**Background**

A film production company needs a working coffee-serving social robot for café scenes. It drives up to people, shows a friendly face and hands them a real coffee. An operator who can see it drives it by radio. Between takes, crew and visitors will handle it.

**Goals**

- Carry one full 8 oz paper cup (79 mm rim, 92 mm tall, 56 mm foot; up to 0.3 kg), hidden until it is offered. A guest takes it with at least 18 mm of finger room on each side of the rim.
- Hold a sachet of up to 0.05 kg in each hand. The arms lift from hanging to level, and the head turns 40° each way.
- Show an animated face, speak, and send the operator the robot's own view.
- Let an actor call or dismiss the cup by hand.
- Drive at 0.25 m/s or more on level floors with edges up to 5 mm.
- Run 8 hours at an average of 25 W.

**Constraints**

- One unit this year; no repeat is planned. Parts and outside work should stay within 6,000 euros.
- At most 660 mm high and 420 mm wide, to pass café furniture. Target mass 5 kg.
- 11.1 V supply, charged by the crew's 12.6 V, 2 A charger with a 5.5 × 2.1 mm plug.
- All wheels stay on the floor at a 10° tilt, in any loaded pose.
- Whatever closes off the cup presses on a trapped finger with 5 N at most.
- A 40 N tug at a fingertip, with the robot held, breaks nothing.
- A slap on one stop control cuts power to every drive.
- 200 ml of spilt coffee stays away from the electrics.
- Rounded white body with orange accents and grey panels, and a finish that bears close-ups.

---

## What the coffee and the tilt ask for

The cup is the heaviest load, and the tallest robot allowed is narrow for its height. Two cases govern:

- **Forward tilt:** cup aboard, both hands loaded and level, cup on offer.
- **Rough handling:** 40 N at a fingertip 230 mm from the shoulder gives 9.2 N m.

I estimate 5.7 kg empty and 6.1 kg loaded.

## Where the cup rides, and what it stands on

| Question | Option | Verdict |
|---|---|---|
| Cup | In a hand | 0.3 kg at 210 mm adds 0.62 N m; a hobby servo is rated at 0.35 N m |
| | **In the belly, behind a fold-down hatch** | Low, hidden, and no arm carries it |
| Wheels | Two, self-balancing | Falls when the stop cuts the drives |
| | Two plus one caster | 76 mm from mass centre to side tipping edge |
| | **Two plus two casters** | 103 mm, casters trailing |
| Hatch drive | Servo fixed to the door | 1.0 N m at the sill, 18 mm from the pin: 56 N on a finger |
| | **Servo opens, spring shuts** | 71 N mm / 18 mm = 3.9 N |
| Structure | Drives mounted in the shell | Large prints shrink unevenly, and the axes move with them |
| | **Metal frame, shells hung on it** | Drives stay true; shell holes have room |

## Keeping it on its wheels

The 880 g battery is also ballast. It stands 156 mm behind the axle and supplies 0.88 × 156 / 6.1 = 22.5 mm of the loaded mass centre's offset. The centre lies an estimated 36 mm behind the axle and 228 mm up. The casters lift at atan(36/228) = 9°, and at 9.81 × 36/228 = 1.55 m/s² of braking. The controller therefore ramps speed at 1 m/s².

A dead stop is caught by a skid 58 mm ahead of the axle and 10 mm above the floor. Going over it lifts the mass centre about 10 mm, or 0.6 J. The robot carries 0.5 × 6.1 × 0.31² = 0.29 J at full speed.

## Torque at each axis

- **Wheels:** 100 mm tyres at 60 rpm give 0.31 m/s. A 5 mm edge asks about 47 N × 21.8 mm / 2 = 0.51 N m per wheel; the gearmotor peaks at 1.3. Its face sits 12.5 mm from the tyre's middle, so the gearbox bushing sees little overhang.
- **Shoulders:** the 0.28 kg arm, taken at mid-length (91 mm), asks 0.25 N m, and the sachet 0.10. That uses all of the rated 0.35; peak is 1.0. Each hub runs in two 6804 bearings, so the servo only turns it. A sideways tug puts 9.2 N m / 7 mm = 1.3 kN on each bearing, against a static rating of about 2.3 kN.
- **Neck:** two 6807 bearings carry the 1.05 kg head. The servo supplies only friction and acceleration.
- **Hatch:** held level, the spring's 71 N mm less the door's 34 leaves 37 N mm for a 350 N mm servo. The servo's lever only pushes, so a hand can fold the door on to 130° without forcing the gears.
- **Palm flaps:** 0.07 N m at 60 mm grips with 1.2 N. A 0.05 kg sachet needs friction of 0.21 over two faces; one face is silicone.

Turned aluminium seats give the printed bearing housings true bores. At the shoulders, a pilot in the same seat centres the servo. At the ends of travel, stop pins in arc slots take hand loads off the gears.

## A cup bay that a hand and a spill both fit

The liner follows the hatch's arch and is 123 mm wide, leaving about 20 mm beside the rim of a centred cup. The cup stands on two blades in a lift-out tray of about 230 ml. The boards stand behind the bay, on the rear posts.

## One robot, no tooling

At one unit and 6,000 euros, moulds are out. Sintered PA12 needs no supports, so each shell takes its bosses and seats in one piece, and it fills and paints well. Accents are separate pieces, glued or screwed on, so colours need no masking lines. Hidden blocks are cheaper PETG prints; frame plates are laser-cut.

| Pieces | Material | Process |
|---|---|---|
| Shells, covers, hatch, cap, arms, hands, ears, face surround, bumper, trims | PA12 | sintered, painted |
| Cup bay, drip tray | PA12 | sintered, sealed with paint |
| Screen carrier, cradle, board panel, lever, skid | PA12 | sintered |
| Housings, neck tower, head platform, risers, wheels, palms, flaps | PETG | filament-printed |
| Base plate, deck | aluminium 6061-T6 | laser-cut, tapped |
| Posts | aluminium 6061-T6 | sawn, faced, tapped |
| Hubs, seats, neck spacer | aluminium 6061-T6 | turned; neck hub's slot milled |
| Brackets, retainers, strap | aluminium 5052-H32 | laser-cut; brackets bent |
| Link; pin; spring | stainless steels | laser-cut; turned; wound |
| Link bushes | brass | turned |
| Two circuit boards | FR4 | etched, soldered |

Plates that run out on a slope end in a 1 mm land, since a feather edge wouldn't sinter.

## Power, stop and bought parts

The main bought parts are the gearmotors, four standard and two micro servos, bearings, casters, tyres, a 7 inch screen, computer, camera, speaker and converters. The 11.1 V, 20 Ah pack holds 222 Wh; 8 hours at 25 W needs 200. It charges in 10 hours or more at 2 A.

The stop button's two break contacts lie in series with the coil of the relay that feeds every drive. The button leans 30° backward, so the line of a slap meets the floor between axle and casters. Two chest buttons call and dismiss the cup.

## Leads across moving joints

Head leads enter through the tower wall and rise along the neck's axis, so they only twist. Each flap lead passes through the shoulder hub and hangs in a slack loop, tied to the housing. The rear cover's leads have loops too, so it can be set down beside the robot.

## Building and opening it

The frame, drives, battery cradle and boards come first, then the deck with neck and shoulders. The shell is lowered over them and the belly pan closes from below. Liner, servo and hatch enter from the front as one unit. Arms, head and wheels follow. Battery and boards are reached through the rear opening; two thumb screws free the pack.

## Check against the brief

- **Cup and finger room:** the cup fits, but the room is missed by a hair: 20.1 mm when centred, less 2 mm of play in the tray's ring and 0.5 mm round the tray, leaves 17.6 of the 18 mm. The ring must narrow from 61 to 58 mm, which gives 19.
- **Hands, 0.05 kg:** grip, and holding a loaded arm level, to be tested; that takes the full rated shoulder torque. Lifting takes more, which the current limit allows for only 0.2 s, so a spring at each shoulder must carry part of the arm's weight; its torque is to be worked out.
- **Arms and head:** travel met; −20 to 100°, and 45° each way.
- **Face, sound, view, radio drive (the computer's Wi-Fi), call buttons:** met in hardware; the software is still to be written and tested.
- **Speed:** met, 0.31 m/s at 11.1 V. A nearly empty pack at 9 V gives only 0.26 before load, so the lowest voltage to drive at must be settled. **5 mm edges:** the skid clears them; climbing to be tested.
- **8 hours:** met at 25 W from the pack (8.9 h at its rated capacity); the actual draw is to be tested.
- **Supply and charger:** met.
- **Size:** met, 595 mm high and about 370 mm wide.
- **Mass, 5 kg:** missed. Head 1.05, arms 0.56, wheels 0.28 and body 3.85 make 5.7 kg. The battery is the price of balance. No cheap cut saves 0.7 kg: will the buyer accept 5.7 kg, plus what the added skids, shoulder springs and clutches weigh?
- **10° tilt:** missed, 9° with arms level and hatch open; 12° with arms hanging. The drive wheels and motors must move 10 mm forward, which, less 1 mm for their own mass, gives atan(45/228) = 11°; base plate, nose skid and motor brackets change with them, and the belly pan's wheel wells and motor fairings have to be worked out afresh where they meet its curved skin. As 10° needs 228 × tan 10° = 40 mm, only 5 mm are spare on estimated masses: to be tested fully loaded, with the skids on.
- **Finger force:** met as the hatch shuts, under 4 N. As it opens, the servo's peak could put 1.0 N m / 161 mm = 6 N on a hand under the door's tip, and more nearer the pin, until the current limit acts; to be tested. The servo must turn its crank through a preloaded torsion spring that yields, over the whole 90°, before the door presses with 5 N; its preload, which must still hold the door level, is to be worked out.
- **40 N tug:** bearings hold by calculation; servo gears, stops, printed housings and arms to be tested. Between the stops, a tug along the arm's swing can load the gears of a 1.0 N m servo with up to 9.2 N m: a clutch between horn and hub must slip first.
- **Stop:** met, but the arms sag without power.
- **Spill:** to be tested; the tray holds about 230 ml, but a cup that tips may splash past it.
- **Colours and finish:** met in layout; the paint is to be judged on the first shell.
- **6,000 euros:** not costed; printing without tooling, laser-cut plates and hobby servos serve it, but all parts and outside work must be priced before anything is ordered.

One weakness remains: a steady push at the head tips the robot, at about 9 N to the side or rear and about 5 N forward with everything loaded, so someone stays beside it among guests. That doesn't prevent a fall with hot coffee aboard: low skids must also stand out at both sides and the rear, within the 420 mm allowed, and the nose skid further ahead, their reach to be worked out for a guest's bump and tested. Even 210 mm out, the side skids hold against 60 N × 210 / 595 = 21 N at the head at most, so the coffee is also loaded at 50 °C at most, checked with a kitchen thermometer that comes with the robot: at 60 °C it scalds within seconds, at 50 °C only after minutes. The model below still lacks the added skids, the nose skid's longer reach, the wheels' move, the hatch's sprung crank, the shoulders' springs and clutches, the tray's narrower ring and, among the bought parts, the thermometer, and can't be released before they are in.

design.py (build123d, millimetres) builds the pieces and their assembly, and ends with product, the parts list, where each made piece names the folder of its shop programs. Its other words: bodies: what moves as one, the first standing still; joins: how the copies of a body hold; joints: a tree, each at 0 in the pose drawn; stops: copies that meet at the end of a range; loops: pins that close a linkage; followers: pushed along until they touch; rolls: how it runs on the floor; springs: their two ends; cables: drawn only; order: each copy with the way it comes from, and how far; show: about six seconds of the product at work; along: threaded on before the wire is fixed; carries: the load of its use; yearly: how many are made in a year; spec: the ratings, loads, sizes and flows of such a product; drives: what moves each axis; tools: tool points with their payload. Part 1 of 4:

FILE: design.py
"""A coffee-serving film robot: printed shells on an aluminium frame, two driven wheels and six servos."""

import functools
import math
from bisect import bisect
from dataclasses import dataclass
from itertools import accumulate

from build123d import *


ADD, CUT, KEEP = Mode.ADD, Mode.SUBTRACT, Mode.INTERSECT
UP, DOWN, FRONT, BACK, LEFT, RIGHT = (0, 0, 1), (0, 0, -1), (0, -1, 0), (0, 1, 0), (1, 0, 0), (-1, 0, 0)
SIDES = (1, -1)  # the robot's left, then its right
HERE = [Location()]


def at(x, y, z, way=UP):
    """A place whose +z points the given way."""
    return Plane((x, y, z), z_dir=way).location


def four(x, y, z=0.0, way=UP, middle=(0, 0)):
    """The corners of a rectangle of half sizes x and y."""
    return [at(middle[0] + i * x, middle[1] + j * y, z, way) for i in SIDES for j in SIDES]


def circle_of(radius, angles, z=0.0, way=UP):
    return [at(radius * math.cos(math.radians(a)), radius * math.sin(math.radians(a)), z, way) for a in angles]


def on(frames, places):
    """The places, repeated in each of the frames."""
    return [frame * place for frame in frames for place in places]


def raised(places, dz):
    return [place * Pos(0, 0, dz) for place in places]


def turned(places):
    return [place * Rot(180, 0, 0) for place in places]


@dataclass(frozen=True)
class Skin:
    """A rounded outer body. Fullness 2 is an ellipse, 6 is nearly square; "grow" stands off from the surface."""

    half: tuple  # from the middle to the side, the front and the back, at the waist
    waist: float  # height of the largest section
    rise: float  # from the waist to where the curve would close, above and below
    drop: float
    upper: tuple  # fullness of side, front and back above the waist, and of the crown
    lower: tuple
    front: tuple  # fullness of the plan, across and along
    back: tuple
    bottom: float  # the flat ends
    top: float
    middle: float = 0

    def radii(self, z, grow=0.0):
        span, (*powers, crown) = (self.rise, self.upper) if z > self.waist else (self.drop, self.lower)
        s = min(abs(z - self.waist) / (span + grow), 0.99999)
        return [(h + grow) * (1 - s**p) ** (1 / crown) for h, p in zip(self.half, powers)]

    def level(self, p, grow=0.0):
        """Under 1 inside the surface, over 1 outside."""
        side, front, back = self.radii(p.Z, grow)
        depth, (across, along) = (back, self.back) if p.Y > self.middle else (front, self.front)
        return abs(p.X / side) ** across + abs((p.Y - self.middle) / depth) ** along

    def reach(self, start, way, grow=0.0):
        """Where a line from a point inside leaves the surface."""
        start, way, near, far = Vector(start), Vector(way).normalized(), 0, 300
        for _ in range(32):
            half = (near + far) / 2
            near, far = (half, far) if self.level(start + way * half, grow) < 1 else (near, half)
        return start + way * near

    def seat(self, start, way):
        """A place on the surface, its +z square to it and its x level."""
        p = self.reach(start, way)
        normal = Vector(*(self.level(p + Vector(d) * 0.01) - self.level(p - Vector(d) * 0.01) for d in (LEFT, BACK, UP)))
        return Plane(p, x_dir=Vector(UP).cross(normal), z_dir=normal).location

    def ring(self, z, grow=0.0, count=40):
        """The outline at one height."""
        side, front, back = self.radii(z, grow)
        turns = [2 * math.pi * (k + 6) / count for k in range(count)]
        ways = [(side * math.cos(t), (back if math.sin(t) > 0 else front) * math.sin(t), 0) for t in turns]
        points = [self.reach((0, self.middle, z), way, grow) for way in ways]
        return Wire([Edge.make_spline(points, periodic=True, parameters=list(range(count + 1)))])

    @functools.cache
    def solid(self, grow=0.0, rows=22):
        """Lofted through outlines that lie evenly along the profile."""
        low, high = self.bottom - grow, self.top + grow
        fine = [low + (high - low) * (1 - math.cos(math.pi * k / 600)) / 2 for k in range(601)]
        profile = [(z, self.radii(z, grow)[0]) for z in fine]
        run = [0, *accumulate(math.dist(a, b) for a, b in zip(profile, profile[1:]))]
        spots = [(bisect(run, s := run[-1] * k / (rows - 1)) - 1, s) for k in range(1, rows - 1)]
        heights = [low, *(fine[i] + (fine[i + 1] - fine[i]) * (s - run[i]) / (run[i + 1] - run[i]) for i, s in spots), high]
        return Solid.make_loft([self.ring(z, grow) for z in heights])


# ---------------------------------------------------------------- sizes

WALL = 2.0  # printed shells
GLUE = 0.05  # bond line under plates and trims
EDGE_LAND = 1  # where a plate runs out on a slope, it ends this thick
SEAM = 0.3  # half the gap between two shells
SEAT_PLAY, BEARING_W, BEARING_R = 0.01, 7, 0.3  # the bearings push into turned seats and onto turned journals
SEAT_WALL, SEAT_LIP, SEAT_BOND = 2, 1, 0.15  # aluminium seat rings, bonded into the prints
PAIR_W = 2 * BEARING_W  # neck and shoulders each run in two bearings side by side, which keep tilt off the servo's shaft
STOP_D, STOP_L, STOP_HOLE, STOP_SLOT = 6, 18, 5.97, 6.6
M3_FREE, M4_FREE = 3.4, 4.5
M25_INSERT, M3_INSERT, M4_INSERT = 3.5, 4.0, 5.0  # holes for heat-set inserts
PILOT_29, PILOT_22, PILOT_20 = 2.3, 1.8, 1.6  # for 2.9, 2.2 and 2 tapping screws

BODY = Skin(half=(143, 144, 158), waist=187, rise=209, drop=168, upper=(4, 2, 5.5, 3.5), lower=(3, 3.6, 6, 2.6),
            front=(2.7, 3.9), back=(4, 5), bottom=25, top=383)
HEAD = Skin(half=(129, 124, 126), waist=450, rise=144, drop=72, upper=(3, 2.7, 2.7, 2.8), lower=(2, 2.2, 2.2, 4),
            front=(2, 2.9), back=(2, 2.9), bottom=385, top=593.8)
ARM = Skin(half=(56, 118, 160), waist=6, rise=28, drop=7, upper=(3, 2.2, 3.5, 4), lower=(2, 4, 8, 16),
           front=(2, 3.6), back=(2, 3), bottom=0, top=32, middle=70)  # lies on its inner face; y runs from the shoulder to the fingers

# Pose and travel, in degrees; the arms count from hanging
ARM_POSE, ARM_TRAVEL = (95, 77), (-20, 100)
NECK_POSE, NECK_TRAVEL = -4, 45
FLAP_TRAVEL, HATCH_TRAVEL, HATCH_GIVE = 60, 90, 130  # the servo opens the door level; a hand that leans on it takes it further

# Standard servo (MG996R): origin on the shaft, on the upper face of its tabs; the long end points to +y
SERVO_W, SERVO_L, SERVO_MID, SERVO_TOP, SERVO_TAB, SERVO_DEEP = 20, 40.5, 10, 8, 2.5, 29.5
SERVO_HOLES = four(5, 24, 0, DOWN, (0, SERVO_MID))
SERVO_SCREWS = raised(SERVO_HOLES, SERVO_TAB)
SERVO_BOSS_D, SERVO_BOSS_TOP, SPLINE_TOP, HORN_D, HORN_TOP, HORN_T = 13, 10.5, 14.5, 24.5, 16, 3
PILOT_PLAY, SERVO_FLOAT = 0.05, 0.6  # at neck and shoulders a turned pilot centres the servo on the bearings; its case floats in its window until the screws are tight
HORN_FLOAT = 0.6  # a disc horn is screwed to its hub and slides on the spline, so that the bearing takes all end load
HORN_HOLES = circle_of(7, (45, 135, 225, 315))
# Micro servo (MG90S), laid out in the same way
MICRO_W, MICRO_L, MICRO_MID, MICRO_DEEP, MICRO_HORN_TOP = 12.2, 22.8, 5.4, 20.5, 12.9
MICRO_HOLES = [at(0, MICRO_MID + s * 14, 0, DOWN) for s in SIDES]

# Wheels: in their frames z runs outward from the robot's middle, and y up
WHEEL_R, AXLE_Y, TYRE_IN, TYRE_W, RIM_R = 50, -32, 107.5, 30, 40
AXLES = [Plane((0, AXLE_Y, WHEEL_R), x_dir=(0, s, 0), z_dir=(s, 0, 0)).location for s in SIDES]
MOTOR_X, MOTOR_OFFSET, MOTOR_L, ENCODER_L = 110, 7, 50, 16  # 37 mm gearmotor; its face lies inside the wheel, 12.5 from the middle of the tyre
MOTOR_HOLES = on([Pos(0, MOTOR_OFFSET)], circle_of(15.5, (60, 120, 240, 300)))
HUB_X, HUB_SLEEVE, HUB_FLANGE, HUB_L, HUB_SET_Z = 116.6, 10, 5, 17.5, 5
HUB_SLEEVE_D, HUB_FLANGE_D, HUB_PILOT_D, MOTOR_SHAFT_D, HUB_CHAMFER = 16, 30, 12, 6, 0.5
HUB_HOLES = circle_of(11, (45, 135, 225, 315))
WEB_X, WHEEL_FACE, WHEEL_SEAT, WHEEL_CAP_T = HUB_X + HUB_SLEEVE + HUB_FLANGE, 140, 5, 6
WELL_X, WELL_R = 105, 54
CASTER_X, CASTER_Y, CASTER_H, CASTER_R, CASTER_TRAIL, CASTER_PLATE = 64, 114, 54, 20, 17, 2  # one under each rear corner
CASTERS = [Pos(s * CASTER_X, CASTER_Y, CASTER_H) for s in SIDES]
CASTER_PITCH = 36
CASTER_HOLES = four(CASTER_PITCH / 2, CASTER_PITCH / 2, 0, DOWN)
# A skid under the belly rides high, so that mats, door strips and the foot of a ramp pass under it and the tyres keep their load.
# It lands after 10.5 degrees of pitch, short of the 11.5 at which the loaded robot would balance on its axle
SKID_Y, SKID_R, SKID_W, SKID_LIFT, SKID_TAIL, SKID_SEAT = -90, 6, 10, 10, -43, 5
SKID_SCREWS = [at(0, y, BODY.bottom, DOWN) for y in (-58, -48)]

# Frame
BASE_Z, BASE_HALF, PLATE_T, SHEET_T, BEND_R = 82, 100, 3, 2, 2
BASE_TOP = BASE_Z + PLATE_T
POST_D, POST_THREAD, POST_CHAMFER, DECK_Z = 6, 9, 0.3, 315
POST_L, DECK_TOP = DECK_Z - BASE_TOP, DECK_Z + PLATE_T
POST_X, REAR_POST = 84, (89, 70)
POSTS = [Pos(s * x, y) for s in SIDES for x, y in ((POST_X, AXLE_Y), REAR_POST)]
PAN_POSTS = [at(s * x, y, BASE_Z, DOWN) for s in SIDES for x, y in ((40, -55), (18, 139))]  # screwed from below: the pan drops off the motors and converters
SCREW_FLOOR, SCREW_WELL, KEEL_T, KEEL_TOP, KEEL_Y = 5, 6.8, 1.6, 66, -80  # the pan's hollow columns, and the ribs between them, which cross over the skid
BRACKET_W, BRACKET_TOE, BRACKET_NOSE_R, BRACKET_BOSS_D, BRACKET_WINDOW_D = 56, 68, 20.5, 12.4, 9
BRACKET_NECK, BRACKET_SHOULDER = 32, 95  # narrow where it reaches into the wheel
BRACKET_BEND = BASE_Z - WHEEL_R - SHEET_T - BEND_R
BRACKET_HOLES = [(across, x) for across in (-23, 23) for x in (74, 89)]
BRACKET_TAPS = [at(s * x, AXLE_Y + across, BASE_Z, DOWN) for s in SIDES for across, x in BRACKET_HOLES]
RISER_H, RISER_POST_D, RISER_WEB = BASE_Z - CASTER_H, 8.5, 2
# The pack stands at the very back, in a box that is open upward; two thumb screws free it through the rear opening
BATTERY, BATTERY_R, BATTERY_Y, CRADLE_T, CRADLE_FLOOR, CRADLE_PLAY = (132, 44, 74), 10, 124, 2, 5, 0.5
BATTERY_Z, PAD_T = BASE_TOP + CRADLE_FLOOR, 4
CRADLE_H = CRADLE_FLOOR + BATTERY[2] + PAD_T * 0.7  # the foam pads are squeezed by 30%
CRADLE_AT, CRADLE_HOLES = Pos(0, BATTERY_Y, BASE_TOP), four(73.5, 14)
STRAP_T, STRAP_W, STRAP_HOLE_X, PAD_X = 2, 16, 71, 44
STRAP_AT, STRAP_HOLES = CRADLE_AT * Pos(0, 0, CRADLE_H), [Pos(s * STRAP_HOLE_X, 0) for s in SIDES]
STANDOFF, STANDOFF_D, PCB_T = 8, 4.2, 1.6  # self-clinching, M3
CONVERTERS = [Plane((s * CASTER_X, 58, BASE_TOP - STANDOFF), x_dir=RIGHT, z_dir=DOWN).location for s in SIDES]  # hang under the base plate: 5 V left, 6 V right
CONVERTER_HOLES = four(26, 21)

# Boards: they stand on a panel between the rear posts and face the rear opening. Size, and the middle of each plug
CONTROL_BOARD, SERVO_BOARD, BOARD_R, BOARD_Y, BOARD_Z, BOARD_ROW = (112, 112), (36, 112), 3, 66, 230, 51.5
CONTROL_AT, SERVO_BOARD_AT = (Plane((x, BOARD_Y, BOARD_Z), x_dir=RIGHT, z_dir=BACK).location for x in (19, -57))
CONTROL_HOLES, SERVO_BOARD_HOLES = four(51.5, BOARD_ROW), four(13.5, BOARD_ROW)
BOARD_HOLES = on([CONTROL_AT], CONTROL_HOLES) + on([SERVO_BOARD_AT], SERVO_BOARD_HOLES)
RAIL_T, RAIL_DEEP, BOARD_LIFT, SLEEVE_D, SLEEVE_H, SLEEVE_PLAY = 2, 16, 3, 10, 8, 0.3
CONTROL_PLUGS = {"battery": (-36, 46), "charger": (5.5, 35.5), "main switch": (18, 46), "logic converter": (18, 32), "stop": (50, 36),
                 "servo converter": (-1.5, -8), "computer": (47, -34), "servos": (51.5, 7), "left motor": (-33, -49), "right motor": (-9, -49),
                 "left button": (32, -49), "right button": (41, -49)}
SERVO_PLUGS = {"supply": (0, -42), "signals": (0, 52),
               **{name: (0, 24 - 11 * k) for k, name in enumerate(("left shoulder", "right shoulder", "neck", "left flap", "right flap", "hatch"))}}

# Body
BODY_SEAM, LIP_H, LIP_T, LIP_PLAY = 112, 5, 1.8, 0.35
SHELL_LUGS = [at(s * x, y, BODY_SEAM, DOWN) for s in SIDES for x, y in ((40, -127), (112, 124))]
SHELL_SCREW_FREE = 3.9  # wide for M3: over the lugs' diagonal, shell and pan shrink up to 0.8 apart
TOP_PAD = 4.4
SHELL_TOP_SCREWS = [Pos(s * 48, 0, BODY.top) for s in SIDES]
TRIM_T, TRIM_LOW, TRIM_HIGH, TRIM_X, TRIM_W = 1.4, 224.5, 236, 126, 9
CHEST_HALF, CHEST_LOW, CHEST_HIGH, CHEST_T, CHEST_BEVEL = 67.5, 334, BODY.top - 0.5, 1.8, 1
BUTTON_SEAT, BUTTON_PAD = 1.1, 5
BUTTONS = [BODY.seat((s * 47, 0, 350), FRONT) for s in SIDES]
BUMPER_HALF, BUMPER_LOW, BUMPER_HIGH, BUMPER_T, BORDER_W, BORDER_TOP, BORDER_T = 77, 42, 96.5, 2.1, 9, 108.5, 3.1
BUMPER_SCREWS = [BODY.seat((s * 64.5, 0, 89), FRONT) for s in SIDES]
SPOT, WASHER_T = 0.3, 0.8  # spot face under a screw on a curved plate; M4 washer
REAR_HALF, REAR_LOW, REAR_HIGH, REAR_LAP, REAR_T, PANEL_Y = 76, 152, 303, 14, 2, 161  # rear cover
REAR_SCREWS = [BODY.seat((s * 82, 0, z), BACK) for s in SIDES for z in (146, 309)]
SWITCH_AT, JACK_AT = (Plane((s * 38, PANEL_Y, 272), x_dir=RIGHT, z_dir=BACK).location for s in (-1, 1))
STOP_TILT, POD_D, POD_L = 30, 36, 60  # the stop button faces up from a pod, so that a slap on it goes down between the wheels
STOP_AT = Pos(0, 172, 292) * Rot(-STOP_TILT, 0, 0)
PANEL_T, VENT_Z = 2.4, 205

# Hatch: a parallelogram of servo crank, link and lever only pushes the door open. A torsion spring shuts it, with 4 N at most
# on a finger at the sill, and the open door gives way under a hand instead of tipping the robot
HATCH_HALF, HATCH_LOW, HATCH_SPRING, HATCH_TOP, HATCH_ARCH, HATCH_GAP, SILL_GAP = 63.7, 142, 263, 321, 2.6, 0.8, 1.8
HINGE_Y, HINGE_Z, LEVER, LEVER_ANGLE, LINK, LINK_ANGLE = -135, 160, 22, 40, 50, -5
HINGE = Plane((0, HINGE_Y, HINGE_Z), x_dir=DOWN, z_dir=LEFT).location
BAY_WALL, BAY_BACK, BAY_FLOOR, BAY_INSET, FLANGE_T = 1.2, -34, 170, 2.2, 1.4  # the liner follows the door's arch, so that a hand closes round the cup
TROUGH_HALF, TROUGH_TOP, LEDGE_RISE = 48.8, 197, 4  # under the cup it narrows to a trough for the tray
LUG_IN, KNUCKLE_IN, KNUCKLE_OUT, KNUCKLE_R, HINGE_PLAY = 36.5, 42, TROUGH_HALF + BAY_WALL, 4, 0.5  # along the pin: the door's lug, the liner's knuckle, and on the left the lever
LEVER_IN, LEVER_OUT, LEVER_HUB_R, LEVER_TOE, LEVER_SLOT = KNUCKLE_OUT + HINGE_PLAY, 55.5, 3.5, 18, (60.6, 188)
HEEL_OFF = 4.2  # open stop: heels on the door's skirt swing up behind the knuckles
COIL_WIRE, COIL_R, COIL_TURNS, COIL_PITCH, COIL_LEGS, COIL_FREE = 1, 2.3, 26, 1.1, (13, 8), 75  # 32 N mm shut, 71 level, 89 at the open stop; the level door's weight asks 34
COIL_L = COIL_TURNS * COIL_PITCH
COIL_ROOTS = [Pos(s * COIL_L / 2, HINGE_Y - COIL_R, HINGE_Z) for s in SIDES]  # one leg runs down the door's skirt, the other up the liner's front wall
COIL_TIPS = [root * Pos(0, 0, -s * leg) for root, s, leg in zip(COIL_ROOTS, SIDES, COIL_LEGS)]
HATCH_SERVO = HINGE * Rot(0, 0, LINK_ANGLE) * Pos(0, LINK, LEVER_OUT - HORN_TOP) * Rot(0, 0, -LINK_ANGLE)
CRANK = HATCH_SERVO * Rot(0, 0, LEVER_ANGLE)
LINK_PIVOTS = [HINGE * Rot(0, 0, LEVER_ANGLE) * Pos(0, LEVER, LEVER_OUT), CRANK * Pos(0, LEVER, HORN_TOP)]
LINK_T, LINK_R, LINK_EYE = 1.5, 4.5, 4.8
BUSH_D, BUSH_L, BUSH_FLANGE_D, BUSH_FLANGE, BUSH_BORE = 4.55, 2.9, 7.5, 1, 3.1
PIN_D, PIN_HOLE, PIN_HALF, PIN_GROOVE_D, PIN_GROOVE_W, PIN_CHAMFER = 3, 3.3, 55, 2.3, 0.7, 0.3  # grooves for DIN 6799 clips
PIN_AT, PIN_GROOVE_AT = HINGE * Pos(0, 0, (LEVER_OUT - KNUCKLE_OUT) / 2), (LEVER_OUT + KNUCKLE_OUT) / 2 + 0.3
BAY_FOOT = 143  # door, servo and liner go in as one through the hatch's opening, and stand on three columns of the pan
BAY_FEET = [at(x, y, BAY_FOOT, DOWN) for x, y in ((44, -107), (-44, -107), (0, -39))]
TRAY_AT, TRAY_FRONT, TRAY_H, TRAY_PLAY, CUP_FOOT, CUP_RING = Pos(0, -81, BAY_FLOOR), -137.5, 26, 0.5, 22, 61  # holds 230 ml; takes 8 and 12 oz cups

# Shoulders: in their frames z runs outward from the arm's inner face, and y down the hanging arm
SHOULDER_X, SHOULDER_Y, SHOULDER_Z, SHOULDER_TILT, SHOULDER_TOE = 144, 3, 281, 1.6, 1.4  # the hands stand out a little, hanging and raised
SHOULDERS = [Pos(s * SHOULDER_X, SHOULDER_Y, SHOULDER_Z) * Rot(0, 0, s * SHOULDER_TOE) * Plane((0, 0, 0), x_dir=(0, -s, 0), z_dir=(s, 0, 0)).location
             * Rot(SHOULDER_TILT, 0, 0) for s in SIDES]
ARMS = [frame * Rot(0, 0, -s * angle) for frame, s, angle in zip(SHOULDERS, SIDES, ARM_POSE)]
SHOULDER_BEARING, HOUSING_FACE, HOUSING_HALF = (20, 32), -16, 25  # 6804 bearings
SHOULDER_HORN = HOUSING_FACE - PAIR_W
HOUSING_BACK = SHOULDER_HORN - HORN_TOP - HORN_FLOAT
SHOULDER_SERVO = Pos(0, 0, HOUSING_BACK)
SHOULDER_SEAT_H = HOUSING_FACE - (HOUSING_BACK + SERVO_TOP + 0.4)  # the seat is a cup, whose floor reaches down round the servo's boss
HOUSING_TAIL, TIE_LUG = 39, (9, 6, 4)  # the flap's lead is tied to a lug under the servo
RETAINER_HOLES = four(20, 20, HOUSING_FACE)
HOUSING_TOP = Rot(-SHOULDER_TILT, 0, 0) * Plane((0, SHOULDER_Z - DECK_Z, (HOUSING_FACE + HOUSING_BACK) / 2 - 1), x_dir=UP, z_dir=FRONT).location
HOUSING_HOLES = on([HOUSING_TOP], four(8, 11))
ARM_HUB_D, ARM_HUB_T, ARM_HUB_NECK, ARM_HUB_BORE, ARM_HUB_FLOOR, STOP_R = 50, 6, 23.6, 20, -13, 20
ARM_LEAD_WAY, ARM_LEAD_D, ARM_HUB_CORE = Pos(0, 18), 9.5, 7  # a servo plug passes
ARM_HOLES, ARM_PAD = circle_of(17.5, (25, 57, 123, 155)), 4
ARM_STOP_PIN = Pos(0, -STOP_R, HOUSING_FACE + 0.4)
ARM_HUB_WINDOWS, ARM_HUB_WINDOW_D = circle_of(18, (187, 222, 318, 353)), 8  # lighten the flange

# Arms and hands
ARM_WALL, WRIST, WRIST_GAP, WRIST_BEVEL = 2.0, 133, 0.6, 1
ARM_WEB_X, ARM_WEB_T, ARM_WEB_END = 25, 1.6, 55  # webs that spread the hub's load over both faces
WRIST_SPIGOT, WRIST_DEEP, LEAD_HOLE, LEAD_SLOT = (68, 22), 6, Pos(0, 119), (10, 4.5)  # a slot, for the servo's plug to pass
COUPLING, COUPLING_AT = (10.4, 24, 4), Pos(0, 56, ARM_WALL)  # the flap's lead plugs in here, under the cover
COVER_T, COVER_END, COVER_SCREW, COVER_SEAT = 4.5, 152, Pos(0, 90, ARM.top), 2.7
COVER_PEGS = [Pos(s * 24, 112, ARM.top) for s in SIDES]
PEG_SLOT, PEG_SLOT_DEEP = (5.2, 4.4), 2.5  # the slots' flanks clock the cover, and their length takes up the pegs' spacing
FINGER_X, FINGER_W, FINGER_DEEP = 16, 5, 0.8
PALM_T, PALM_BASE, PALM_CORNER, PALM_SEAT = 4, 161, 172, 2.4
PALM_SCREWS = [at(s * 24.5, 194, PALM_T, DOWN) for s in SIDES]
FLAP_Y, FLAP_Z, FLAP_HALF, FLAP_STEP, FLAP_TIP, FLAP_PLAY, FLAP_LUG = 150, 7.6, 12.5, 186, 220, 0.4, 19
FLAP_AXIS = Plane((0, FLAP_Y, FLAP_Z), x_dir=DOWN, z_dir=LEFT).location
FLAP_SERVO, FLAP_CRADLE = FLAP_AXIS * Pos(0, 0, -21), 6
FLAP_PIN_D, FLAP_PIN_L, FLAP_LUG_HOLE, FLAP_HOLE = 4, 24, 4.1, 4.3
JAW_Y, JAW_Z, JAW_PAD, JAW_SQUEEZE = 188, 2, (20, 16, 1), 0.1  # under the flap's padded tip the slot has a floor, which is the other jaw
JAW_AT = Pos(0, 210, JAW_Z + JAW_SQUEEZE - JAW_PAD[2])
FLAP_ROOT_Z, FLAP_TIP_Z = -1.8, -0.9  # the flap's outer face steps down toward its tip

# Neck
NECK = Rot(0, 0, NECK_POSE)
NECK_SERVO, NECK_HORN = Pos(0, 0, DECK_Z), DECK_Z + HORN_TOP + HORN_FLOAT
NECK_BEARING, TOWER_TOP, NECK_SEAT_H = (35, 47), 371, PAIR_W + SEAT_WALL  # 6807 bearings
TOWER_ANGLES, TOWER_R = (45, 135, 225, 315), 35.5
TOWER_HOLES = circle_of(TOWER_R, TOWER_ANGLES)
NECK_HUB_D, NECK_HUB_T, NECK_HUB_NECK, NECK_HUB_BORE, NECK_HUB_FLOOR, NECK_STOP_R = 64, 4.5, 38.4, 31, 5, 27
HORN_SPIGOT = 1.5  # the horn sits in a recess of the hub, and its spline centres the servo
# The head's cables come in through the tower's wall and rise along the axis; a slot across the hub swings past them, so that they only twist
TOWER_R_IN, TOWER_R_OUT, NECK_LEAD_Z, NECK_LEAD_D, NECK_SLOT_H, NECK_SLOT_Y = 27, 29.4, 345, 12, 10, 5
NECK_LEAD_WAY = at(0, TOWER_R_OUT, NECK_LEAD_Z, BACK)
CLIP_T, CLIP_GROOVE_D, CLIP_GROOVE_W, CLIP_BACK, CLIP_LUG = 1.5, 33, 1.6, 3.9, 5.6  # DIN 471 circlip for a 35 shaft
NECK_SPACER, NECK_SPACER_BORE = 2.5, 35.1  # brings the circlip out below the seat's lip, where its lugs have room to spread
CLIP_Z = TOWER_TOP - PAIR_W - NECK_SPACER
NECK_HOLES = circle_of(25, (45, 135, 225, 315), HEAD.bottom)
NECK_STOP_PIN = Pos(0, -NECK_STOP_R, TOWER_TOP + 0.4)
GROMMET_AT, GROMMET_HOLE = Pos(0, 48, DECK_Z), 16

# Head
CAP_SEAM, CAP_BEAD, CAP_BEAD_H = 553, 1.4, 5  # the cap's lower edge stands out as a bead, which blends into the dome
FACE = dict(top=(80.5, 539.5), bottom=(86.5, 413.5), side=90.5, crown=542, chin=408)  # two corners, and the bows between them
SCREEN_Y, SCREEN_Z, WINDOW, SCREEN_PANEL, SCREEN_T = -77, 473, (154, 86), (165, 104), 6
SCREEN_AT = Plane((0, SCREEN_Y + SCREEN_T, SCREEN_Z), x_dir=RIGHT, z_dir=BACK).location
SCREEN_HOLES, SPACER, CARRIER_T = four(78.5, 57.5), 8, 3
SCREEN_HOLE_D = 3.2  # in screen, spacers and carrier; M2.5 screws leave room for the prints' shrinkage
CARRIER_AT = SCREEN_AT * Pos(0, 0, PCB_T + SPACER)
COMPUTER_LIFT = CARRIER_T + 9  # its microSD card slides out over the carrier's rib
COMPUTER_AT = CARRIER_AT * Pos(0, 0, COMPUTER_LIFT)
HEADER_X, HEADER_Y, HEADER_PITCH = -10, 24.5, 2.54  # Raspberry Pi: its 40-pin header lies midway between the upper two holes
COMPUTER_HOLES = four(29, HEADER_Y, 0, UP, (HEADER_X, 0))  # Raspberry Pi, 58 x 49
PLATFORM_Z, PLATFORM_T, FOOT_T = HEAD.bottom + WALL, 4, 4.6
PLATFORM_TOP = PLATFORM_Z + PLATFORM_T
HEAD_AIR_WAYS = (((-42, -26), (-43, -9)), ((26, 42), (-43, -9)), ((-15, 15), (26, 54)))  # through floor and platform, to the computer
FOOT_HOLES, FOOT_L = [Pos(s * 55, y, PLATFORM_TOP) for s in SIDES for y in (-44, -8)], 60
SPEAKER_Y = 66
SPEAKER_AT, SPEAKER_HOLES = Pos(0, SPEAKER_Y, PLATFORM_TOP), [Pos(s * 32, 0) for s in SIDES]
EAR_D, EAR_DISC_D, EAR_H, EAR_SPIGOT, EAR_BAR = 82, 65, 6.5, 1, 14
EARS = [Plane((s * 126.3, 0, 489), x_dir=(0, s, 0), z_dir=(s, 0, 0)).location * Rot(-6, 0, 0) for s in SIDES]
CAMERA_RING, CAMERA_DIP, CAMERA_SET, CAMERA_DEEP = HEAD.seat((0, 0, 569.5), FRONT), 25, 2, 11.3
CAMERA = CAMERA_RING * Pos(0, 0, -CAMERA_SET) * Rot(CAMERA_DIP, 0, 0)  # dipped behind its ring: it sees from 11 degrees below the horizon to 56 above
CAMERA_HOLES = four(10.5, 6.25, -CAMERA_DEEP, DOWN, (0, -6.25))  # Raspberry Pi camera, 21 x 12.5, its lens in line with the upper pair
FITTING = HEAD.seat((0, 25, 576), RIGHT)
CAP_SCREWS, CAP_SCREW_SEAT = [at(s * 40, 93, 542, BACK) for s in SIDES], 8


# ---------------------------------------------------------------- features

def boss(places, d, z0, z1, mode=ADD):
    """A round boss at each place, between two heights along its z."""
    with Locations(*raised(places, (z0 + z1) / 2)):
        Cylinder(d / 2, abs(z1 - z0), mode=mode)


def bore(places, d, z0, z1):
    boss(places, d, z0, z1, CUT)


def lead_in(places, d, size=0.5):
    """A chamfer at the mouth of a hole that runs along -z."""
    with Locations(*raised(places, -size / 2)):
        Cone(d / 2, d / 2 + size, size, mode=CUT)


def block(x, y, z, mode=ADD, places=HERE):
    """A box between three pairs of limits."""
    with Locations(*on(places, [Pos(sum(x) / 2, sum(y) / 2, sum(z) / 2)])):
        Box(abs(x[1] - x[0]), abs(y[1] - y[0]), abs(z[1] - z[0]), mode=mode)


def both(half):
    return -half, half


def panel(plane, x, y, radius):
    """A rounded rectangle between two pairs of limits."""
    with BuildSketch(plane, mode=Mode.PRIVATE) as outline:
        with Locations((sum(x) / 2, sum(y) / 2)):
            RectangleRounded(x[1] - x[0], y[1] - y[0], radius)
    return outline.sketch


def cladding(skin, inner, outer):
    """Keeps the layer between two stand-offs from the skin."""
    add(skin.solid(outer), mode=KEEP)
    add(skin.solid(inner), mode=CUT)


def blunt(skin, z):
    """Cuts a plate's feather edge back to an upright land, along the skin's outline at that height."""
    extrude(Face(skin.ring(z, GLUE)), 2 * EDGE_LAND, both=True, mode=CUT)


def servo_window(place, z0, z1, width=SERVO_W, length=SERVO_L, middle=SERVO_MID, play=0.3):
    block(both(width / 2 + play), (middle - length / 2 - play, middle + length / 2 + play), (z0, z1), CUT, [place])


def arch(grow, low):
    """The hatch's outline, seen from the front."""
    half, rise = HATCH_HALF + grow, HATCH_TOP + grow - HATCH_SPRING
    ways = [(math.cos(math.pi * k / 12), math.sin(math.pi * k / 12)) for k in range(13)]
    sizes = [(abs(c) ** HATCH_ARCH + abs(s) ** HATCH_ARCH) ** (-1 / HATCH_ARCH) for c, s in ways]
    with BuildSketch(Plane.XZ, mode=Mode.PRIVATE) as outline:
        with BuildLine():
            Spline([(half * c * r, HATCH_SPRING + rise * s * r) for (c, s), r in zip(ways, sizes)], tangents=[(0, 1), (0, -1)])
            Polyline((-half, HATCH_SPRING), (-half, low), (half, low), (half, HATCH_SPRING))
        make_face()
    return outline.sketch


def bowed(top, bottom, side, crown, chin, grow=0.0, y=0.0):
    """Four arcs, as round the face."""
    (xt, zt), (xb, zb) = (top[0] + grow, top[1] + grow), (bottom[0] + grow, bottom[1] - grow)
    with BuildSketch(Plane.XZ.offset(-y), mode=Mode.PRIVATE) as outline:
        with BuildLine():
            ThreePointArc((xb, zb), (side + grow, (zt + zb) / 2), (xt, zt))
            ThreePointArc((xt, zt), (0, crown + grow), (-xt, zt))
            ThreePointArc((-xt, zt), (-side - grow, (zt + zb) / 2), (-xb, zb))
            ThreePointArc((-xb, zb), (0, chin - grow), (xb, zb))
        make_face()
        if grow > 3:
            fillet(outline.vertices(), grow - 2)
    return outline.sketch


# ---------------------------------------------------------------- body

def make_body_shell():
    with BuildPart(mode=Mode.PRIVATE) as room:
        add(BODY.solid(-WALL))
        boss(SHELL_LUGS, 10, -10, 1, CUT)
        for lug in SHELL_LUGS:
            x, y, _ = lug.position
            block((x - 4, x + 4), (y, y * 1.3), (BODY_SEAM - 1, BODY_SEAM + 9), CUT)
        boss(REAR_SCREWS, 9, -8, 2, CUT)
        boss(BUTTONS, 25, -BUTTON_PAD, 2, CUT)
        boss(SHELL_TOP_SCREWS, 12, -TOP_PAD, 1, CUT)
    with BuildPart() as shell:
        add(BODY.solid())
        add(room.part, mode=CUT)
        block(both(200), both(200), (0, BODY_SEAM), CUT)
        extrude(arch(HATCH_GAP, HATCH_LOW - SILL_GAP), 200, mode=CUT)
        extrude(panel(Plane.XZ, both(REAR_HALF), (REAR_LOW, REAR_HIGH), 14), -200, mode=CUT)  # service opening
        bore(SHOULDERS, ARM_HUB_D + 4, -15, 5)
        bore(HERE, NECK_HUB_D + 4, TOWER_TOP, HEAD.bottom)
        with BuildSketch(Plane.XY.offset(TOWER_TOP)):  # warm air leaves under the head
            for a in (90, 270):
                SlotArc(Edge.make_circle(54, start_angle=a - 55, end_angle=a + 55), 30)
        extrude(amount=HEAD.bottom - TOWER_TOP, mode=CUT)
        bore(BUTTONS, 16.4, -10, 5)
        extrude(panel(Plane.XZ.offset(60), both(28), (CHEST_LOW + 8, 372), 6), 100, mode=CUT)  # behind the chest plate
        bore(SHELL_LUGS + REAR_SCREWS, M3_INSERT, -6.5, 1)
        bore(SHELL_TOP_SCREWS, M3_FREE, -6, 1)
        lead_in(SHELL_TOP_SCREWS, M3_FREE, 1.7)
    return shell.part


def make_belly_pan():
    rim = BODY_SEAM - 2 * SEAM
    motors = on(AXLES, [Pos(0, MOTOR_OFFSET)])
    with BuildPart(mode=Mode.PRIVATE) as room:
        add(BODY.solid(-WALL))
        boss(motors, 44, 60, WELL_X - WALL)
        boss(AXLES, 2 * (WELL_R + WALL), WELL_X - WALL, 160, CUT)
        boss(PAN_POSTS, 10, 0, 70, CUT)
        boss(BUMPER_SCREWS, 11, -9, 2, CUT)
        boss(SKID_SCREWS, 9, -8, 1, CUT)
    with BuildPart(mode=Mode.PRIVATE) as ledge:
        add(Solid.make_loft([BODY.ring(z, -WALL / 2) for z in (rim - 4, rim)]))
        extrude(Face(BODY.ring(BODY_SEAM, -WALL - LIP_PLAY)).moved(Pos(0, 0, -2)), LIP_H + 2, dir=UP)
        extrude(Face(BODY.ring(BODY_SEAM, -WALL - LIP_PLAY - LIP_T)), 10, both=True, mode=CUT)
        for lug in SHELL_LUGS:
            x, y, _ = lug.position
            block((x - 6, x + 6), (y * 0.9, y * 1.2), (rim - 0.5, rim + 10), CUT)
    with BuildPart(mode=Mode.PRIVATE) as columns:
        boss(SHELL_LUGS, 11, 0, 60)
        boss(BAY_FEET, 10, 0, BAY_FOOT)
        with BuildSketch(Plane.XY.offset(KEEL_TOP)):
            for post, foot in zip(PAN_POSTS[::2], BAY_FEET[1::-1]):
                a, b = flat([post, foot])
                SlotCenterPoint((a.position + b.position) / 2, a.position, KEEL_T)
        extrude(amount=-KEEL_TOP)
        bore([at(0, KEEL_Y, 35, BACK)], 6, -8, 8)  # a spill runs through to the vents
        add(BODY.solid(-WALL / 3), mode=KEEP)
    with BuildPart() as pan:
        add(BODY.solid())
        block(both(200), both(200), (rim, 400), CUT)
        boss(motors, 44 + 2 * WALL, 60 - WALL, WELL_X + 1)  # fairings under the gearmotors
        add(room.part, mode=CUT)
        add(ledge.part)
        add(columns.part)
        bore(AXLES, 2 * WELL_R, WELL_X, 170)
        for places, half, end in ((motors, BRACKET_NOSE_R + 1, MOTOR_X + 4.5), (AXLES, 7, MOTOR_X + 22)):  # the gearmotors and their shafts come down these slots
            bore(places, 2 * half, WELL_X - 5, end)
            block(both(half), (0, 60), (WELL_X - 5, end), CUT, places)
        bore(CASTERS, 2 * (CASTER_TRAIL + CASTER_R) + 4, -40, 20)
        with BuildSketch(Plane.XY.offset(BODY.bottom)):  # let cooling air in and a spill out
            with Locations((0, 18)), GridLocations(10, 0, 9, 1):
                SlotOverall(86, 6, rotation=90)
        extrude(amount=2 * WALL, mode=CUT)
        bore(BUMPER_SCREWS, M4_INSERT, -7.5, 1)
        bore(SKID_SCREWS, M3_INSERT, -6.5, 1)
        bore(SHELL_LUGS, SHELL_SCREW_FREE, -1, 8)
        bore(PAN_POSTS + BAY_FEET, M3_FREE, -1, 8)
        bore(SHELL_LUGS + PAN_POSTS + BAY_FEET, SCREW_WELL, SCREW_FLOOR, BAY_FOOT)
    return pan.part


def make_nose_skid():
    """Catches a forward pitch, and bears on the pan right above its toe"""
    with BuildPart() as skid:
        with BuildSketch(Plane.YZ):
            with Locations((SKID_Y, SKID_LIFT + SKID_R), (SKID_Y, BODY.bottom + 15), (SKID_TAIL - SKID_R, BODY.bottom)):
                Circle(SKID_R)
            make_hull()
        extrude(amount=SKID_W / 2, both=True)
        add(BODY.solid(GLUE), mode=CUT)
        bore(SKID_SCREWS, M3_FREE, 0, 20)
        bore(SKID_SCREWS, 6.4, SKID_SEAT, 20)
    return skid.part


def shoulder_arch(grow):
    """The line that the trim follows over the shoulder, seen from the side."""
    turns = [math.radians(a) for a in range(-9, 190, 9)]
    seats = [BODY.seat((TRIM_X, 0, TRIM_LOW), (0, math.cos(t), math.sin(t))) for t in turns]
    normals = [Plane(seat).z_dir for seat in seats]
    with BuildSketch(mode=Mode.PRIVATE) as outline:
        with BuildLine():
            curve = Spline([Vector(seat.position.Y, seat.position.Z) + Vector(n.Y, n.Z).normalized() * grow for seat, n in zip(seats, normals)])
            Line(curve @ 1, curve @ 0)
        make_face()
    return outline.sketch


@functools.cache
def make_left_trim():
    """The raised band: along the waist, and over the shoulder."""
    with BuildPart() as trim:
        with BuildSketch(Plane.YZ.offset(HATCH_HALF + HATCH_GAP)) as band:
            add(shoulder_arch(TRIM_W / 2))
            with Locations((0, (TRIM_LOW + TRIM_HIGH) / 2)):
                Rectangle(400, TRIM_HIGH - TRIM_LOW)
            add(shoulder_arch(-TRIM_W / 2), mode=CUT)
            with Locations((0, TRIM_LOW)):
                Rectangle(400, 200, align=(Align.CENTER, Align.MIN), mode=KEEP)
            fillet([corner for corner in band.vertices() if abs(corner.X) < 190 and corner.Y < TRIM_HIGH + 1], 5)
        extrude(amount=100, dir=LEFT)
        block((0, REAR_HALF + REAR_LAP + 1), (0, 200), (0, BODY.top), CUT)
        cladding(BODY, GLUE, TRIM_T)
    return trim.part


def make_right_trim():
    with BuildPart() as trim:
        add(make_left_trim())
        mirror(about=Plane.YZ, mode=Mode.REPLACE)
    return trim.part


def make_chest_plate():
    with BuildPart() as plate:
        extrude(panel(Plane.XZ.offset(60), both(CHEST_HALF), (CHEST_LOW, BODY.top + 10), 3), 100)
        block(both(100), both(200), (CHEST_HIGH, 400), CUT)
        cladding(BODY, GLUE, CHEST_T)
        outside = plate.faces().sort_by(SortBy.AREA)[-2:].sort_by(Axis.Y)[0]
        chamfer(outside.edges().sort_by(Axis.Z)[:-1], CHEST_BEVEL)
        blunt(BODY, CHEST_HIGH - EDGE_LAND)
        bore(BUTTONS, 16.4, -5, 5)
        bore(BUTTONS, 19, BUTTON_SEAT, 5)
    return plate.part


def make_bumper():
    with BuildPart() as bumper:
        block(both(BUMPER_HALF), (-200, -40), (BUMPER_LOW, BUMPER_HIGH))
        cladding(BODY, GLUE, BUMPER_T)
        blunt(BODY, BUMPER_LOW + EDGE_LAND)
        bore(BUMPER_SCREWS, M4_FREE, -3, 5)
        bore(BUMPER_SCREWS, 10, BUMPER_T - SPOT, 5)
    return bumper.part


def make_bumper_border():
    with BuildPart() as border:
        block(both(BUMPER_HALF + BORDER_W), (-200, -40), (BUMPER_LOW, BORDER_TOP))
        block(both(BUMPER_HALF + 0.2), (-200, -40), (BUMPER_LOW, BUMPER_HIGH + 0.2), CUT)
        cladding(BODY, GLUE, BORDER_T)
        blunt(BODY, BUMPER_LOW + EDGE_LAND)
    return border.part


def make_rear_cover():
    """Carries the main switch, the stop button and the charging socket"""
    level = Plane(SWITCH_AT * Pos(SWITCH_AT.position.X, 0))
    with BuildPart(mode=Mode.PRIVATE) as pod:
        boss([STOP_AT], POD_D, -POD_L, 0)
        add(BODY.solid(REAR_T / 2), mode=CUT)
    with BuildPart() as cover:
        extrude(panel(Plane.XZ, both(REAR_HALF + REAR_LAP), (REAR_LOW - REAR_LAP, REAR_HIGH + REAR_LAP), 10), -200)
        cladding(BODY, GLUE, REAR_T)
        extrude(panel(level, both(58), both(21), 6), -4.4)
        add(pod.part)
        extrude(panel(level.offset(-PANEL_T), both(55), both(18), 4), -6, mode=CUT)
        bore([STOP_AT], POD_D - 2 * PANEL_T, -POD_L, -PANEL_T)
        bore([STOP_AT], 16.4, -8, 1)
        bore([JACK_AT], 8.3, -8, 1)
        block(both(9.7), both(6.55), (-8, 1), CUT, [SWITCH_AT])  # 19 x 13 rocker cut-out
        with BuildSketch(Plane.XZ.offset(-130)):
            with Locations((0, VENT_Z)), GridLocations(9, 0, 15, 1):
                SlotOverall(70, 3, rotation=90)
        extrude(amount=-40, mode=CUT)
        bore(REAR_SCREWS, M3_FREE, -3, 5)
        bore(REAR_SCREWS, 7, REAR_T - SPOT, 5)
    return cover.part


# ---------------------------------------------------------------- hatch and cup bay

def leg_seat(k, heights, mode=ADD):
    """A grooved rib, in which a leg of the door's spring lies."""
    x, y, _ = COIL_ROOTS[k].position
    for s in SIDES:
        block((x + s * 0.7, x + s * 2.2), (y - 7, y + COIL_WIRE / 2), heights, mode)
    block((x - 1, x + 1), (y - 7, y - COIL_WIRE / 2), heights, mode)


def make_hatch():
    skin = HINGE_Y - 15
    with BuildPart(mode=Mode.PRIVATE) as room:
        add(BODY.solid(-WALL))
        for s in SIDES:
            block((s * LUG_IN, s * KNUCKLE_OUT), (skin, HINGE_Y - HEEL_OFF), (HATCH_LOW - 1, HINGE_Z - KNUCKLE_R), CUT)
        block(both(KNUCKLE_OUT), (skin, HINGE_Y - HEEL_OFF), (HATCH_LOW - 1, HATCH_LOW + 1.6), CUT)  # keeps drips on the open door
        block((LEVER_IN, LEVER_OUT), (skin, HINGE_Y - LEVER_HUB_R), (HINGE_Z + LEVER_TOE - 6, HINGE_Z + LEVER_TOE + 2), CUT)  # the lever pushes here
        leg_seat(0, (COIL_TIPS[0].position.Z - 1, HINGE_Z - 7), CUT)
        with BuildSketch(*(Plane.YZ.offset(x) for x in (LUG_IN, HINGE_PLAY - KNUCKLE_IN))):
            with Locations((HINGE_Y, HINGE_Z), (HINGE_Y - 10, HINGE_Z + 4), (HINGE_Y - 10, HINGE_Z - 9)):
                Circle(KNUCKLE_R)
            make_hull()
        extrude(amount=KNUCKLE_IN - HINGE_PLAY - LUG_IN, mode=CUT)
    with BuildPart() as hatch:
        extrude(arch(0, HATCH_LOW), 200)
        add(BODY.solid(), mode=KEEP)
        add(room.part, mode=CUT)
        bore([HINGE], PIN_HOLE, *both(KNUCKLE_IN))
    return hatch.part

def make_hatch_lever():
    """Turns free on the hinge pin. Its toe pushes the door open, and leaves it when the door is held or pressed further"""
    with BuildPart() as lever:
        with BuildSketch(Plane.XY.offset(LEVER_IN)):
            with Locations((0, 0), (-LEVER_TOE, 0)):
                Circle(LEVER_HUB_R)
            with Locations(Rot(0, 0, LEVER_ANGLE) * Pos(0, LEVER)):
                Circle(2)  # the door's skirt swings up to this edge
                make_hull()
                Circle(LINK_R)
            Circle(PIN_HOLE / 2, mode=CUT)
        extrude(amount=LEVER_OUT - LEVER_IN)
        bore([HINGE.inverse() * LINK_PIVOTS[0]], M3_INSERT, -6, 0)
    return lever.part


def make_hatch_spring():
    with BuildPart() as spring:
        boss([HINGE], 2 * COIL_R + COIL_WIRE, *both((COIL_L + COIL_WIRE) / 2))
        bore([HINGE], 2 * COIL_R - COIL_WIRE, *both(COIL_L))
        for root, s, leg in zip(COIL_ROOTS, SIDES, COIL_LEGS):
            boss([root], COIL_WIRE - 0.02, 0, -s * leg)
    return spring.part


def make_hatch_trim():
    with BuildPart() as trim:
        block(both(HATCH_HALF), (-200, -40), (TRIM_LOW, TRIM_HIGH))
        cladding(BODY, GLUE, TRIM_T)
    return trim.part


def bay_section(grow):
    """The liner's inside, seen from the front."""
    half = HATCH_HALF - BAY_INSET + grow
    with BuildSketch(Plane.XZ, mode=Mode.PRIVATE) as section:
        add(Plane.XZ.to_local_coords(arch(grow - BAY_INSET, TROUGH_TOP + LEDGE_RISE - grow)))
        left = [(half, TROUGH_TOP + LEDGE_RISE - grow), (TROUGH_HALF + grow, TROUGH_TOP - grow), (TROUGH_HALF + grow, BAY_FLOOR - grow)]
        Polygon(*((-x, z) for x, z in left), *reversed(left), align=None)
    return section.sketch


def make_cup_bay():
    """The liner behind the hatch: its flange closes the opening round it and stops the door shut, its knuckles stop it open"""
    back, rim, under = BAY_BACK + BAY_WALL, -WALL - 0.2, BAY_FLOOR - BAY_WALL
    slope = math.radians(HATCH_GIVE - 90)
    with BuildPart(mode=Mode.PRIVATE) as flange:
        extrude(arch(HATCH_GAP / 2, under), 200)
        extrude(bay_section(BAY_WALL / 2), 200, dir=FRONT, mode=CUT)
        block(both(KNUCKLE_OUT), (-200, 0), (under, TROUGH_TOP))
        block(both(LUG_IN - HINGE_PLAY), (-200, 0), (HINGE_Z, TROUGH_TOP))  # an apron covers the pin and the spring
        block((KNUCKLE_OUT, LEVER_SLOT[0]), (-200, 0), (under, LEVER_SLOT[1]), CUT)
        add(BODY.solid(rim - FLANGE_T), mode=CUT)
    with BuildPart() as bay:
        extrude(bay_section(BAY_WALL).moved(Pos(0, back)), 120, dir=FRONT)
        extrude(bay_section(0).moved(Pos(0, BAY_BACK)), 120, dir=FRONT, mode=CUT)
        add(flange.part)
        leg_seat(1, (HINGE_Z + 4, under))
        add(BODY.solid(rim), mode=KEEP)
        with BuildSketch(*(Plane.YZ.offset(x) for x in (KNUCKLE_IN, -KNUCKLE_OUT))):
            heel = (HINGE_Y + HEEL_OFF * math.sin(slope), HINGE_Z - HEEL_OFF * math.cos(slope))
            ramp = [(heel[0] + (z - heel[1]) / math.tan(slope), z) for z in (HINGE_Z, BAY_FLOOR - 0.5)]
            with Locations((HINGE_Y, HINGE_Z)):
                Circle(KNUCKLE_R)
            Polygon((HINGE_Y - KNUCKLE_R, HINGE_Z), (HINGE_Y + KNUCKLE_R / 2, HINGE_Z - KNUCKLE_R / 2 - 1), *ramp, (HINGE_Y - KNUCKLE_R, BAY_FLOOR - 0.5), align=None)
        extrude(amount=KNUCKLE_OUT - KNUCKLE_IN)
        bore([HINGE], PIN_HOLE, *both(KNUCKLE_OUT))
        x, y, z = HATCH_SERVO.position
        block((x, x + 7), (y - 20, y + 39), (BAY_FOOT + 0.2, BAY_FLOOR - 0.5))
        boss(BAY_FEET, 9, BAY_FOOT - BAY_FLOOR + 0.5, 0)
        block(both(KNUCKLE_OUT), (BAY_BACK, back), (under - 8, BAY_FLOOR - 0.5))
        servo_window(HATCH_SERVO, -1, 9)
        bore(on([HATCH_SERVO], SERVO_HOLES), PILOT_29, -8, 1)
        bore(BAY_FEET, M3_INSERT, -6.5, 1)
    return bay.part


def make_drip_tray():
    """Takes a whole spilt cup. The cup stands on two blades, in a low ring"""
    half, y = TROUGH_HALF - TRAY_PLAY, (TRAY_FRONT - TRAY_AT.position.Y, BAY_BACK - TRAY_PLAY - TRAY_AT.position.Y)
    with BuildPart() as tray:
        extrude(panel(Plane.XY, both(half), y, 4), TRAY_H)
        extrude(panel(Plane.XY.offset(BAY_WALL), both(half - BAY_WALL), (y[0] + BAY_WALL, y[1] - BAY_WALL), 4 - BAY_WALL), TRAY_H, mode=CUT)
        boss(HERE, CUP_RING + 3, CUP_FOOT - 2, TRAY_H)
        bore(HERE, CUP_RING, BAY_WALL, TRAY_H)
        blades = [Pos(0, s * 16) for s in SIDES]
        block(both(half - 1), both(0.7), (1, CUP_FOOT), ADD, blades)
        block(both(18), both(1), (BAY_WALL, CUP_FOOT - 6), CUT, blades)
    return tray.part


def make_hatch_link():
    with BuildPart() as link:
        with BuildSketch():
            SlotCenterPoint((0, LINK / 2), (0, LINK), 2 * LINK_R)
            with Locations((0, 0), (0, LINK)):
                Circle(LINK_EYE / 2, mode=CUT)
        extrude(amount=LINK_T)
    return link.part


def make_link_bush():
    with BuildPart() as bush:
        boss(HERE, BUSH_FLANGE_D, 0, BUSH_FLANGE)
        boss(HERE, BUSH_D, 0, BUSH_L)
        bore(HERE, BUSH_BORE, 0, BUSH_L)
    return bush.part


def make_hinge_pin():
    with BuildPart() as pin:
        boss(HERE, PIN_D, -PIN_HALF, PIN_HALF)
        chamfer(pin.edges().filter_by(GeomType.CIRCLE), PIN_CHAMFER)
        for s in SIDES:
            bore(HERE, PIN_D + 1, s * PIN_GROOVE_AT, s * (PIN_GROOVE_AT + PIN_GROOVE_W))
            boss(HERE, PIN_GROOVE_D, s * PIN_GROOVE_AT, s * (PIN_GROOVE_AT + PIN_GROOVE_W))
    return pin.part


# ---------------------------------------------------------------- frame

def flat(places):
    """The places, dropped onto a plate's underside."""
    return [Pos(p.position.X, p.position.Y) for p in places]


BASE_TAPS, BASE_STANDOFFS = flat(BRACKET_TAPS + on([CRADLE_AT], CRADLE_HOLES) + PAN_POSTS), flat(on(CONVERTERS, CONVERTER_HOLES))
CASTER_TAPS, DECK_TAPS = flat(on(CASTERS, CASTER_HOLES)), flat(SERVO_HOLES)


def plate_blank(corners, middle_windows, side_windows):
    """A plate that is alike on both sides, from the corners and windows of its left half."""
    with BuildSketch(mode=Mode.PRIVATE) as outline:
        Polygon(*corners, *((-x, y) for x, y in reversed(corners)), align=None)
        for window in side_windows:
            Polygon(*window, align=None, mode=CUT)
            Polygon(*((-x, y) for x, y in reversed(window)), align=None, mode=CUT)
        fillet(outline.vertices(), 5)
        for half, y in middle_windows:
            add(panel(Plane.XY, both(half), y, 5), mode=CUT)
    return outline.sketch


def make_base_plate():
    corners = ((BASE_HALF, -62), (BASE_HALF, 0), (96, 14), (96, 88), (88, 100), (88, 135), (78, 145))
    windows = (((44, 11), (84, 11), (84, 68), (44, 68)), ((53, 84), (75, 84), (75, 101), (66, 104), (66, 135), (53, 135)))
    with BuildPart() as plate:
        extrude(plate_blank(corners, ((67, (-48, -2)), (77, (-48, -16)), (32, (11, 72)), (39, (84, 133))), windows), PLATE_T)
        bore(POSTS, M3_FREE, 0, PLATE_T)
        bore(BASE_STANDOFFS, STANDOFF_D, 0, PLATE_T)
        bore(BASE_TAPS, 3, 0, PLATE_T)
        bore(CASTER_TAPS, 4, 0, PLATE_T)
    return plate.part


def make_shoulder_deck():
    corners = ((66, -31), (76, -39), (92, -39), (104, -16), (126, -16), (126, 21), (96, 36), (96, 77), (82, 77), (66, 62))
    window = ((34, -20), (84, -20), (90, -8), (90, 20), (78, 51), (15, 51), (15, 33), (34, 33))
    with BuildPart() as deck:
        extrude(plate_blank(corners, (), (window,)), PLATE_T)
        servo_window(Location(), 0, PLATE_T, play=SERVO_FLOAT)
        bore(flat(POSTS + TOWER_HOLES + on(SHOULDERS, HOUSING_HOLES)), M3_FREE, 0, PLATE_T)
        bore(flat([GROMMET_AT]), GROMMET_HOLE, 0, PLATE_T)
        bore(DECK_TAPS, 3, 0, PLATE_T)
    return deck.part


def make_frame_post():
    with BuildPart() as post:
        boss(HERE, POST_D, 0, POST_L)
        chamfer(post.edges().filter_by(GeomType.CIRCLE), POST_CHAMFER)
        ends = [Pos(0, 0, POST_L), Rot(180, 0, 0)]
        bore(ends, 3, -POST_THREAD, 0)
        bore(ends, 2.5, -POST_THREAD - 3, 0)
    return post.part


def bracket_leg():
    half = BRACKET_NECK / 2
    with BuildSketch(mode=Mode.PRIVATE) as leg:
        with Locations((0, MOTOR_OFFSET)):
            Circle(BRACKET_NOSE_R)
        Polygon((-half, MOTOR_OFFSET), (half, MOTOR_OFFSET), (half, BRACKET_BEND), (-half, BRACKET_BEND), align=None)
    return leg.sketch


def bracket_flange():
    """Its corners: across, and from the robot's middle."""
    side = [(BRACKET_NECK / 2, MOTOR_X - BEND_R), (BRACKET_NECK / 2, MOTOR_X - BEND_R - 3), (BRACKET_W / 2, BRACKET_SHOULDER), (BRACKET_W / 2, BRACKET_TOE)]
    return [*side, *((-across, x) for across, x in reversed(side))]


def make_motor_bracket():
    """Bent from sheet; origin on the shaft, on the gearmotor's face."""
    top = BASE_Z - WHEEL_R
    with BuildPart() as bracket:
        extrude(bracket_leg(), SHEET_T)
        with BuildSketch(Plane.YZ):
            with Locations((BRACKET_BEND, -BEND_R)):
                Circle(BEND_R + SHEET_T)
                Circle(BEND_R, mode=CUT)
                Rectangle(10, 10, align=Align.MIN, mode=KEEP)
        extrude(amount=BRACKET_NECK / 2, both=True)
        with BuildSketch(Plane.XZ.offset(-top)):
            Polygon(*((across, x - MOTOR_X) for across, x in bracket_flange()), align=None)
        extrude(amount=SHEET_T, dir=FRONT)
        bore(HERE, BRACKET_BOSS_D, 0, SHEET_T)
        bore(MOTOR_HOLES, M3_FREE, 0, SHEET_T)
        bore([at(across, top, x - MOTOR_X, BACK) for across, x in BRACKET_HOLES], M3_FREE, -SHEET_T, 0)
        bore([at(0, top, POST_X - MOTOR_X, BACK)], BRACKET_WINDOW_D, -SHEET_T, 0)
    return bracket.part


def make_battery_strap():
    with BuildPart() as strap:
        extrude(panel(Plane.XY, both(STRAP_HOLE_X + 4.5), both(STRAP_W / 2), 5), STRAP_T)
        bore(STRAP_HOLES, M3_FREE, 0, STRAP_T)
    return strap.part


def make_battery_cradle():
    """A box that holds the pack up to its top on all four sides."""
    x, y, r = BATTERY[0] / 2 + CRADLE_PLAY, BATTERY[1] / 2 + CRADLE_PLAY, BATTERY_R + CRADLE_PLAY
    with BuildPart() as cradle:
        extrude(panel(Plane.XY, both(x + CRADLE_T), both(y + CRADLE_T), r + CRADLE_T), CRADLE_H)
        for s in SIDES:
            extrude(panel(Plane.XY, sorted((s * (x - 10), s * (x + 12))), both(y - 3), 5), CRADLE_FLOOR)
        boss(STRAP_HOLES, 10, CRADLE_H - 14, CRADLE_H)
        extrude(panel(Plane.XY.offset(CRADLE_FLOOR), both(x), both(y), r), CRADLE_H, mode=CUT)
        for span in ((5 - x, -42), both(35), (42, x - 5)):
            extrude(panel(Plane.XY, span, both(y - 4), 5), CRADLE_FLOOR, mode=CUT)
        for span in ((-52, -22), both(14), (22, 52)):
            extrude(panel(Plane.XZ, span, (CRADLE_FLOOR + 8, CRADLE_H - 14), 6), 2 * y, both=True, mode=CUT)
        extrude(panel(Plane.YZ, both(y - r), (CRADLE_FLOOR + 8, CRADLE_H - 20), 6), 2 * x, both=True, mode=CUT)
        bore(CRADLE_HOLES, M3_FREE, 0, CRADLE_FLOOR)
        bore(raised(STRAP_HOLES, CRADLE_H), M3_INSERT, -8, 0)
    return cradle.part
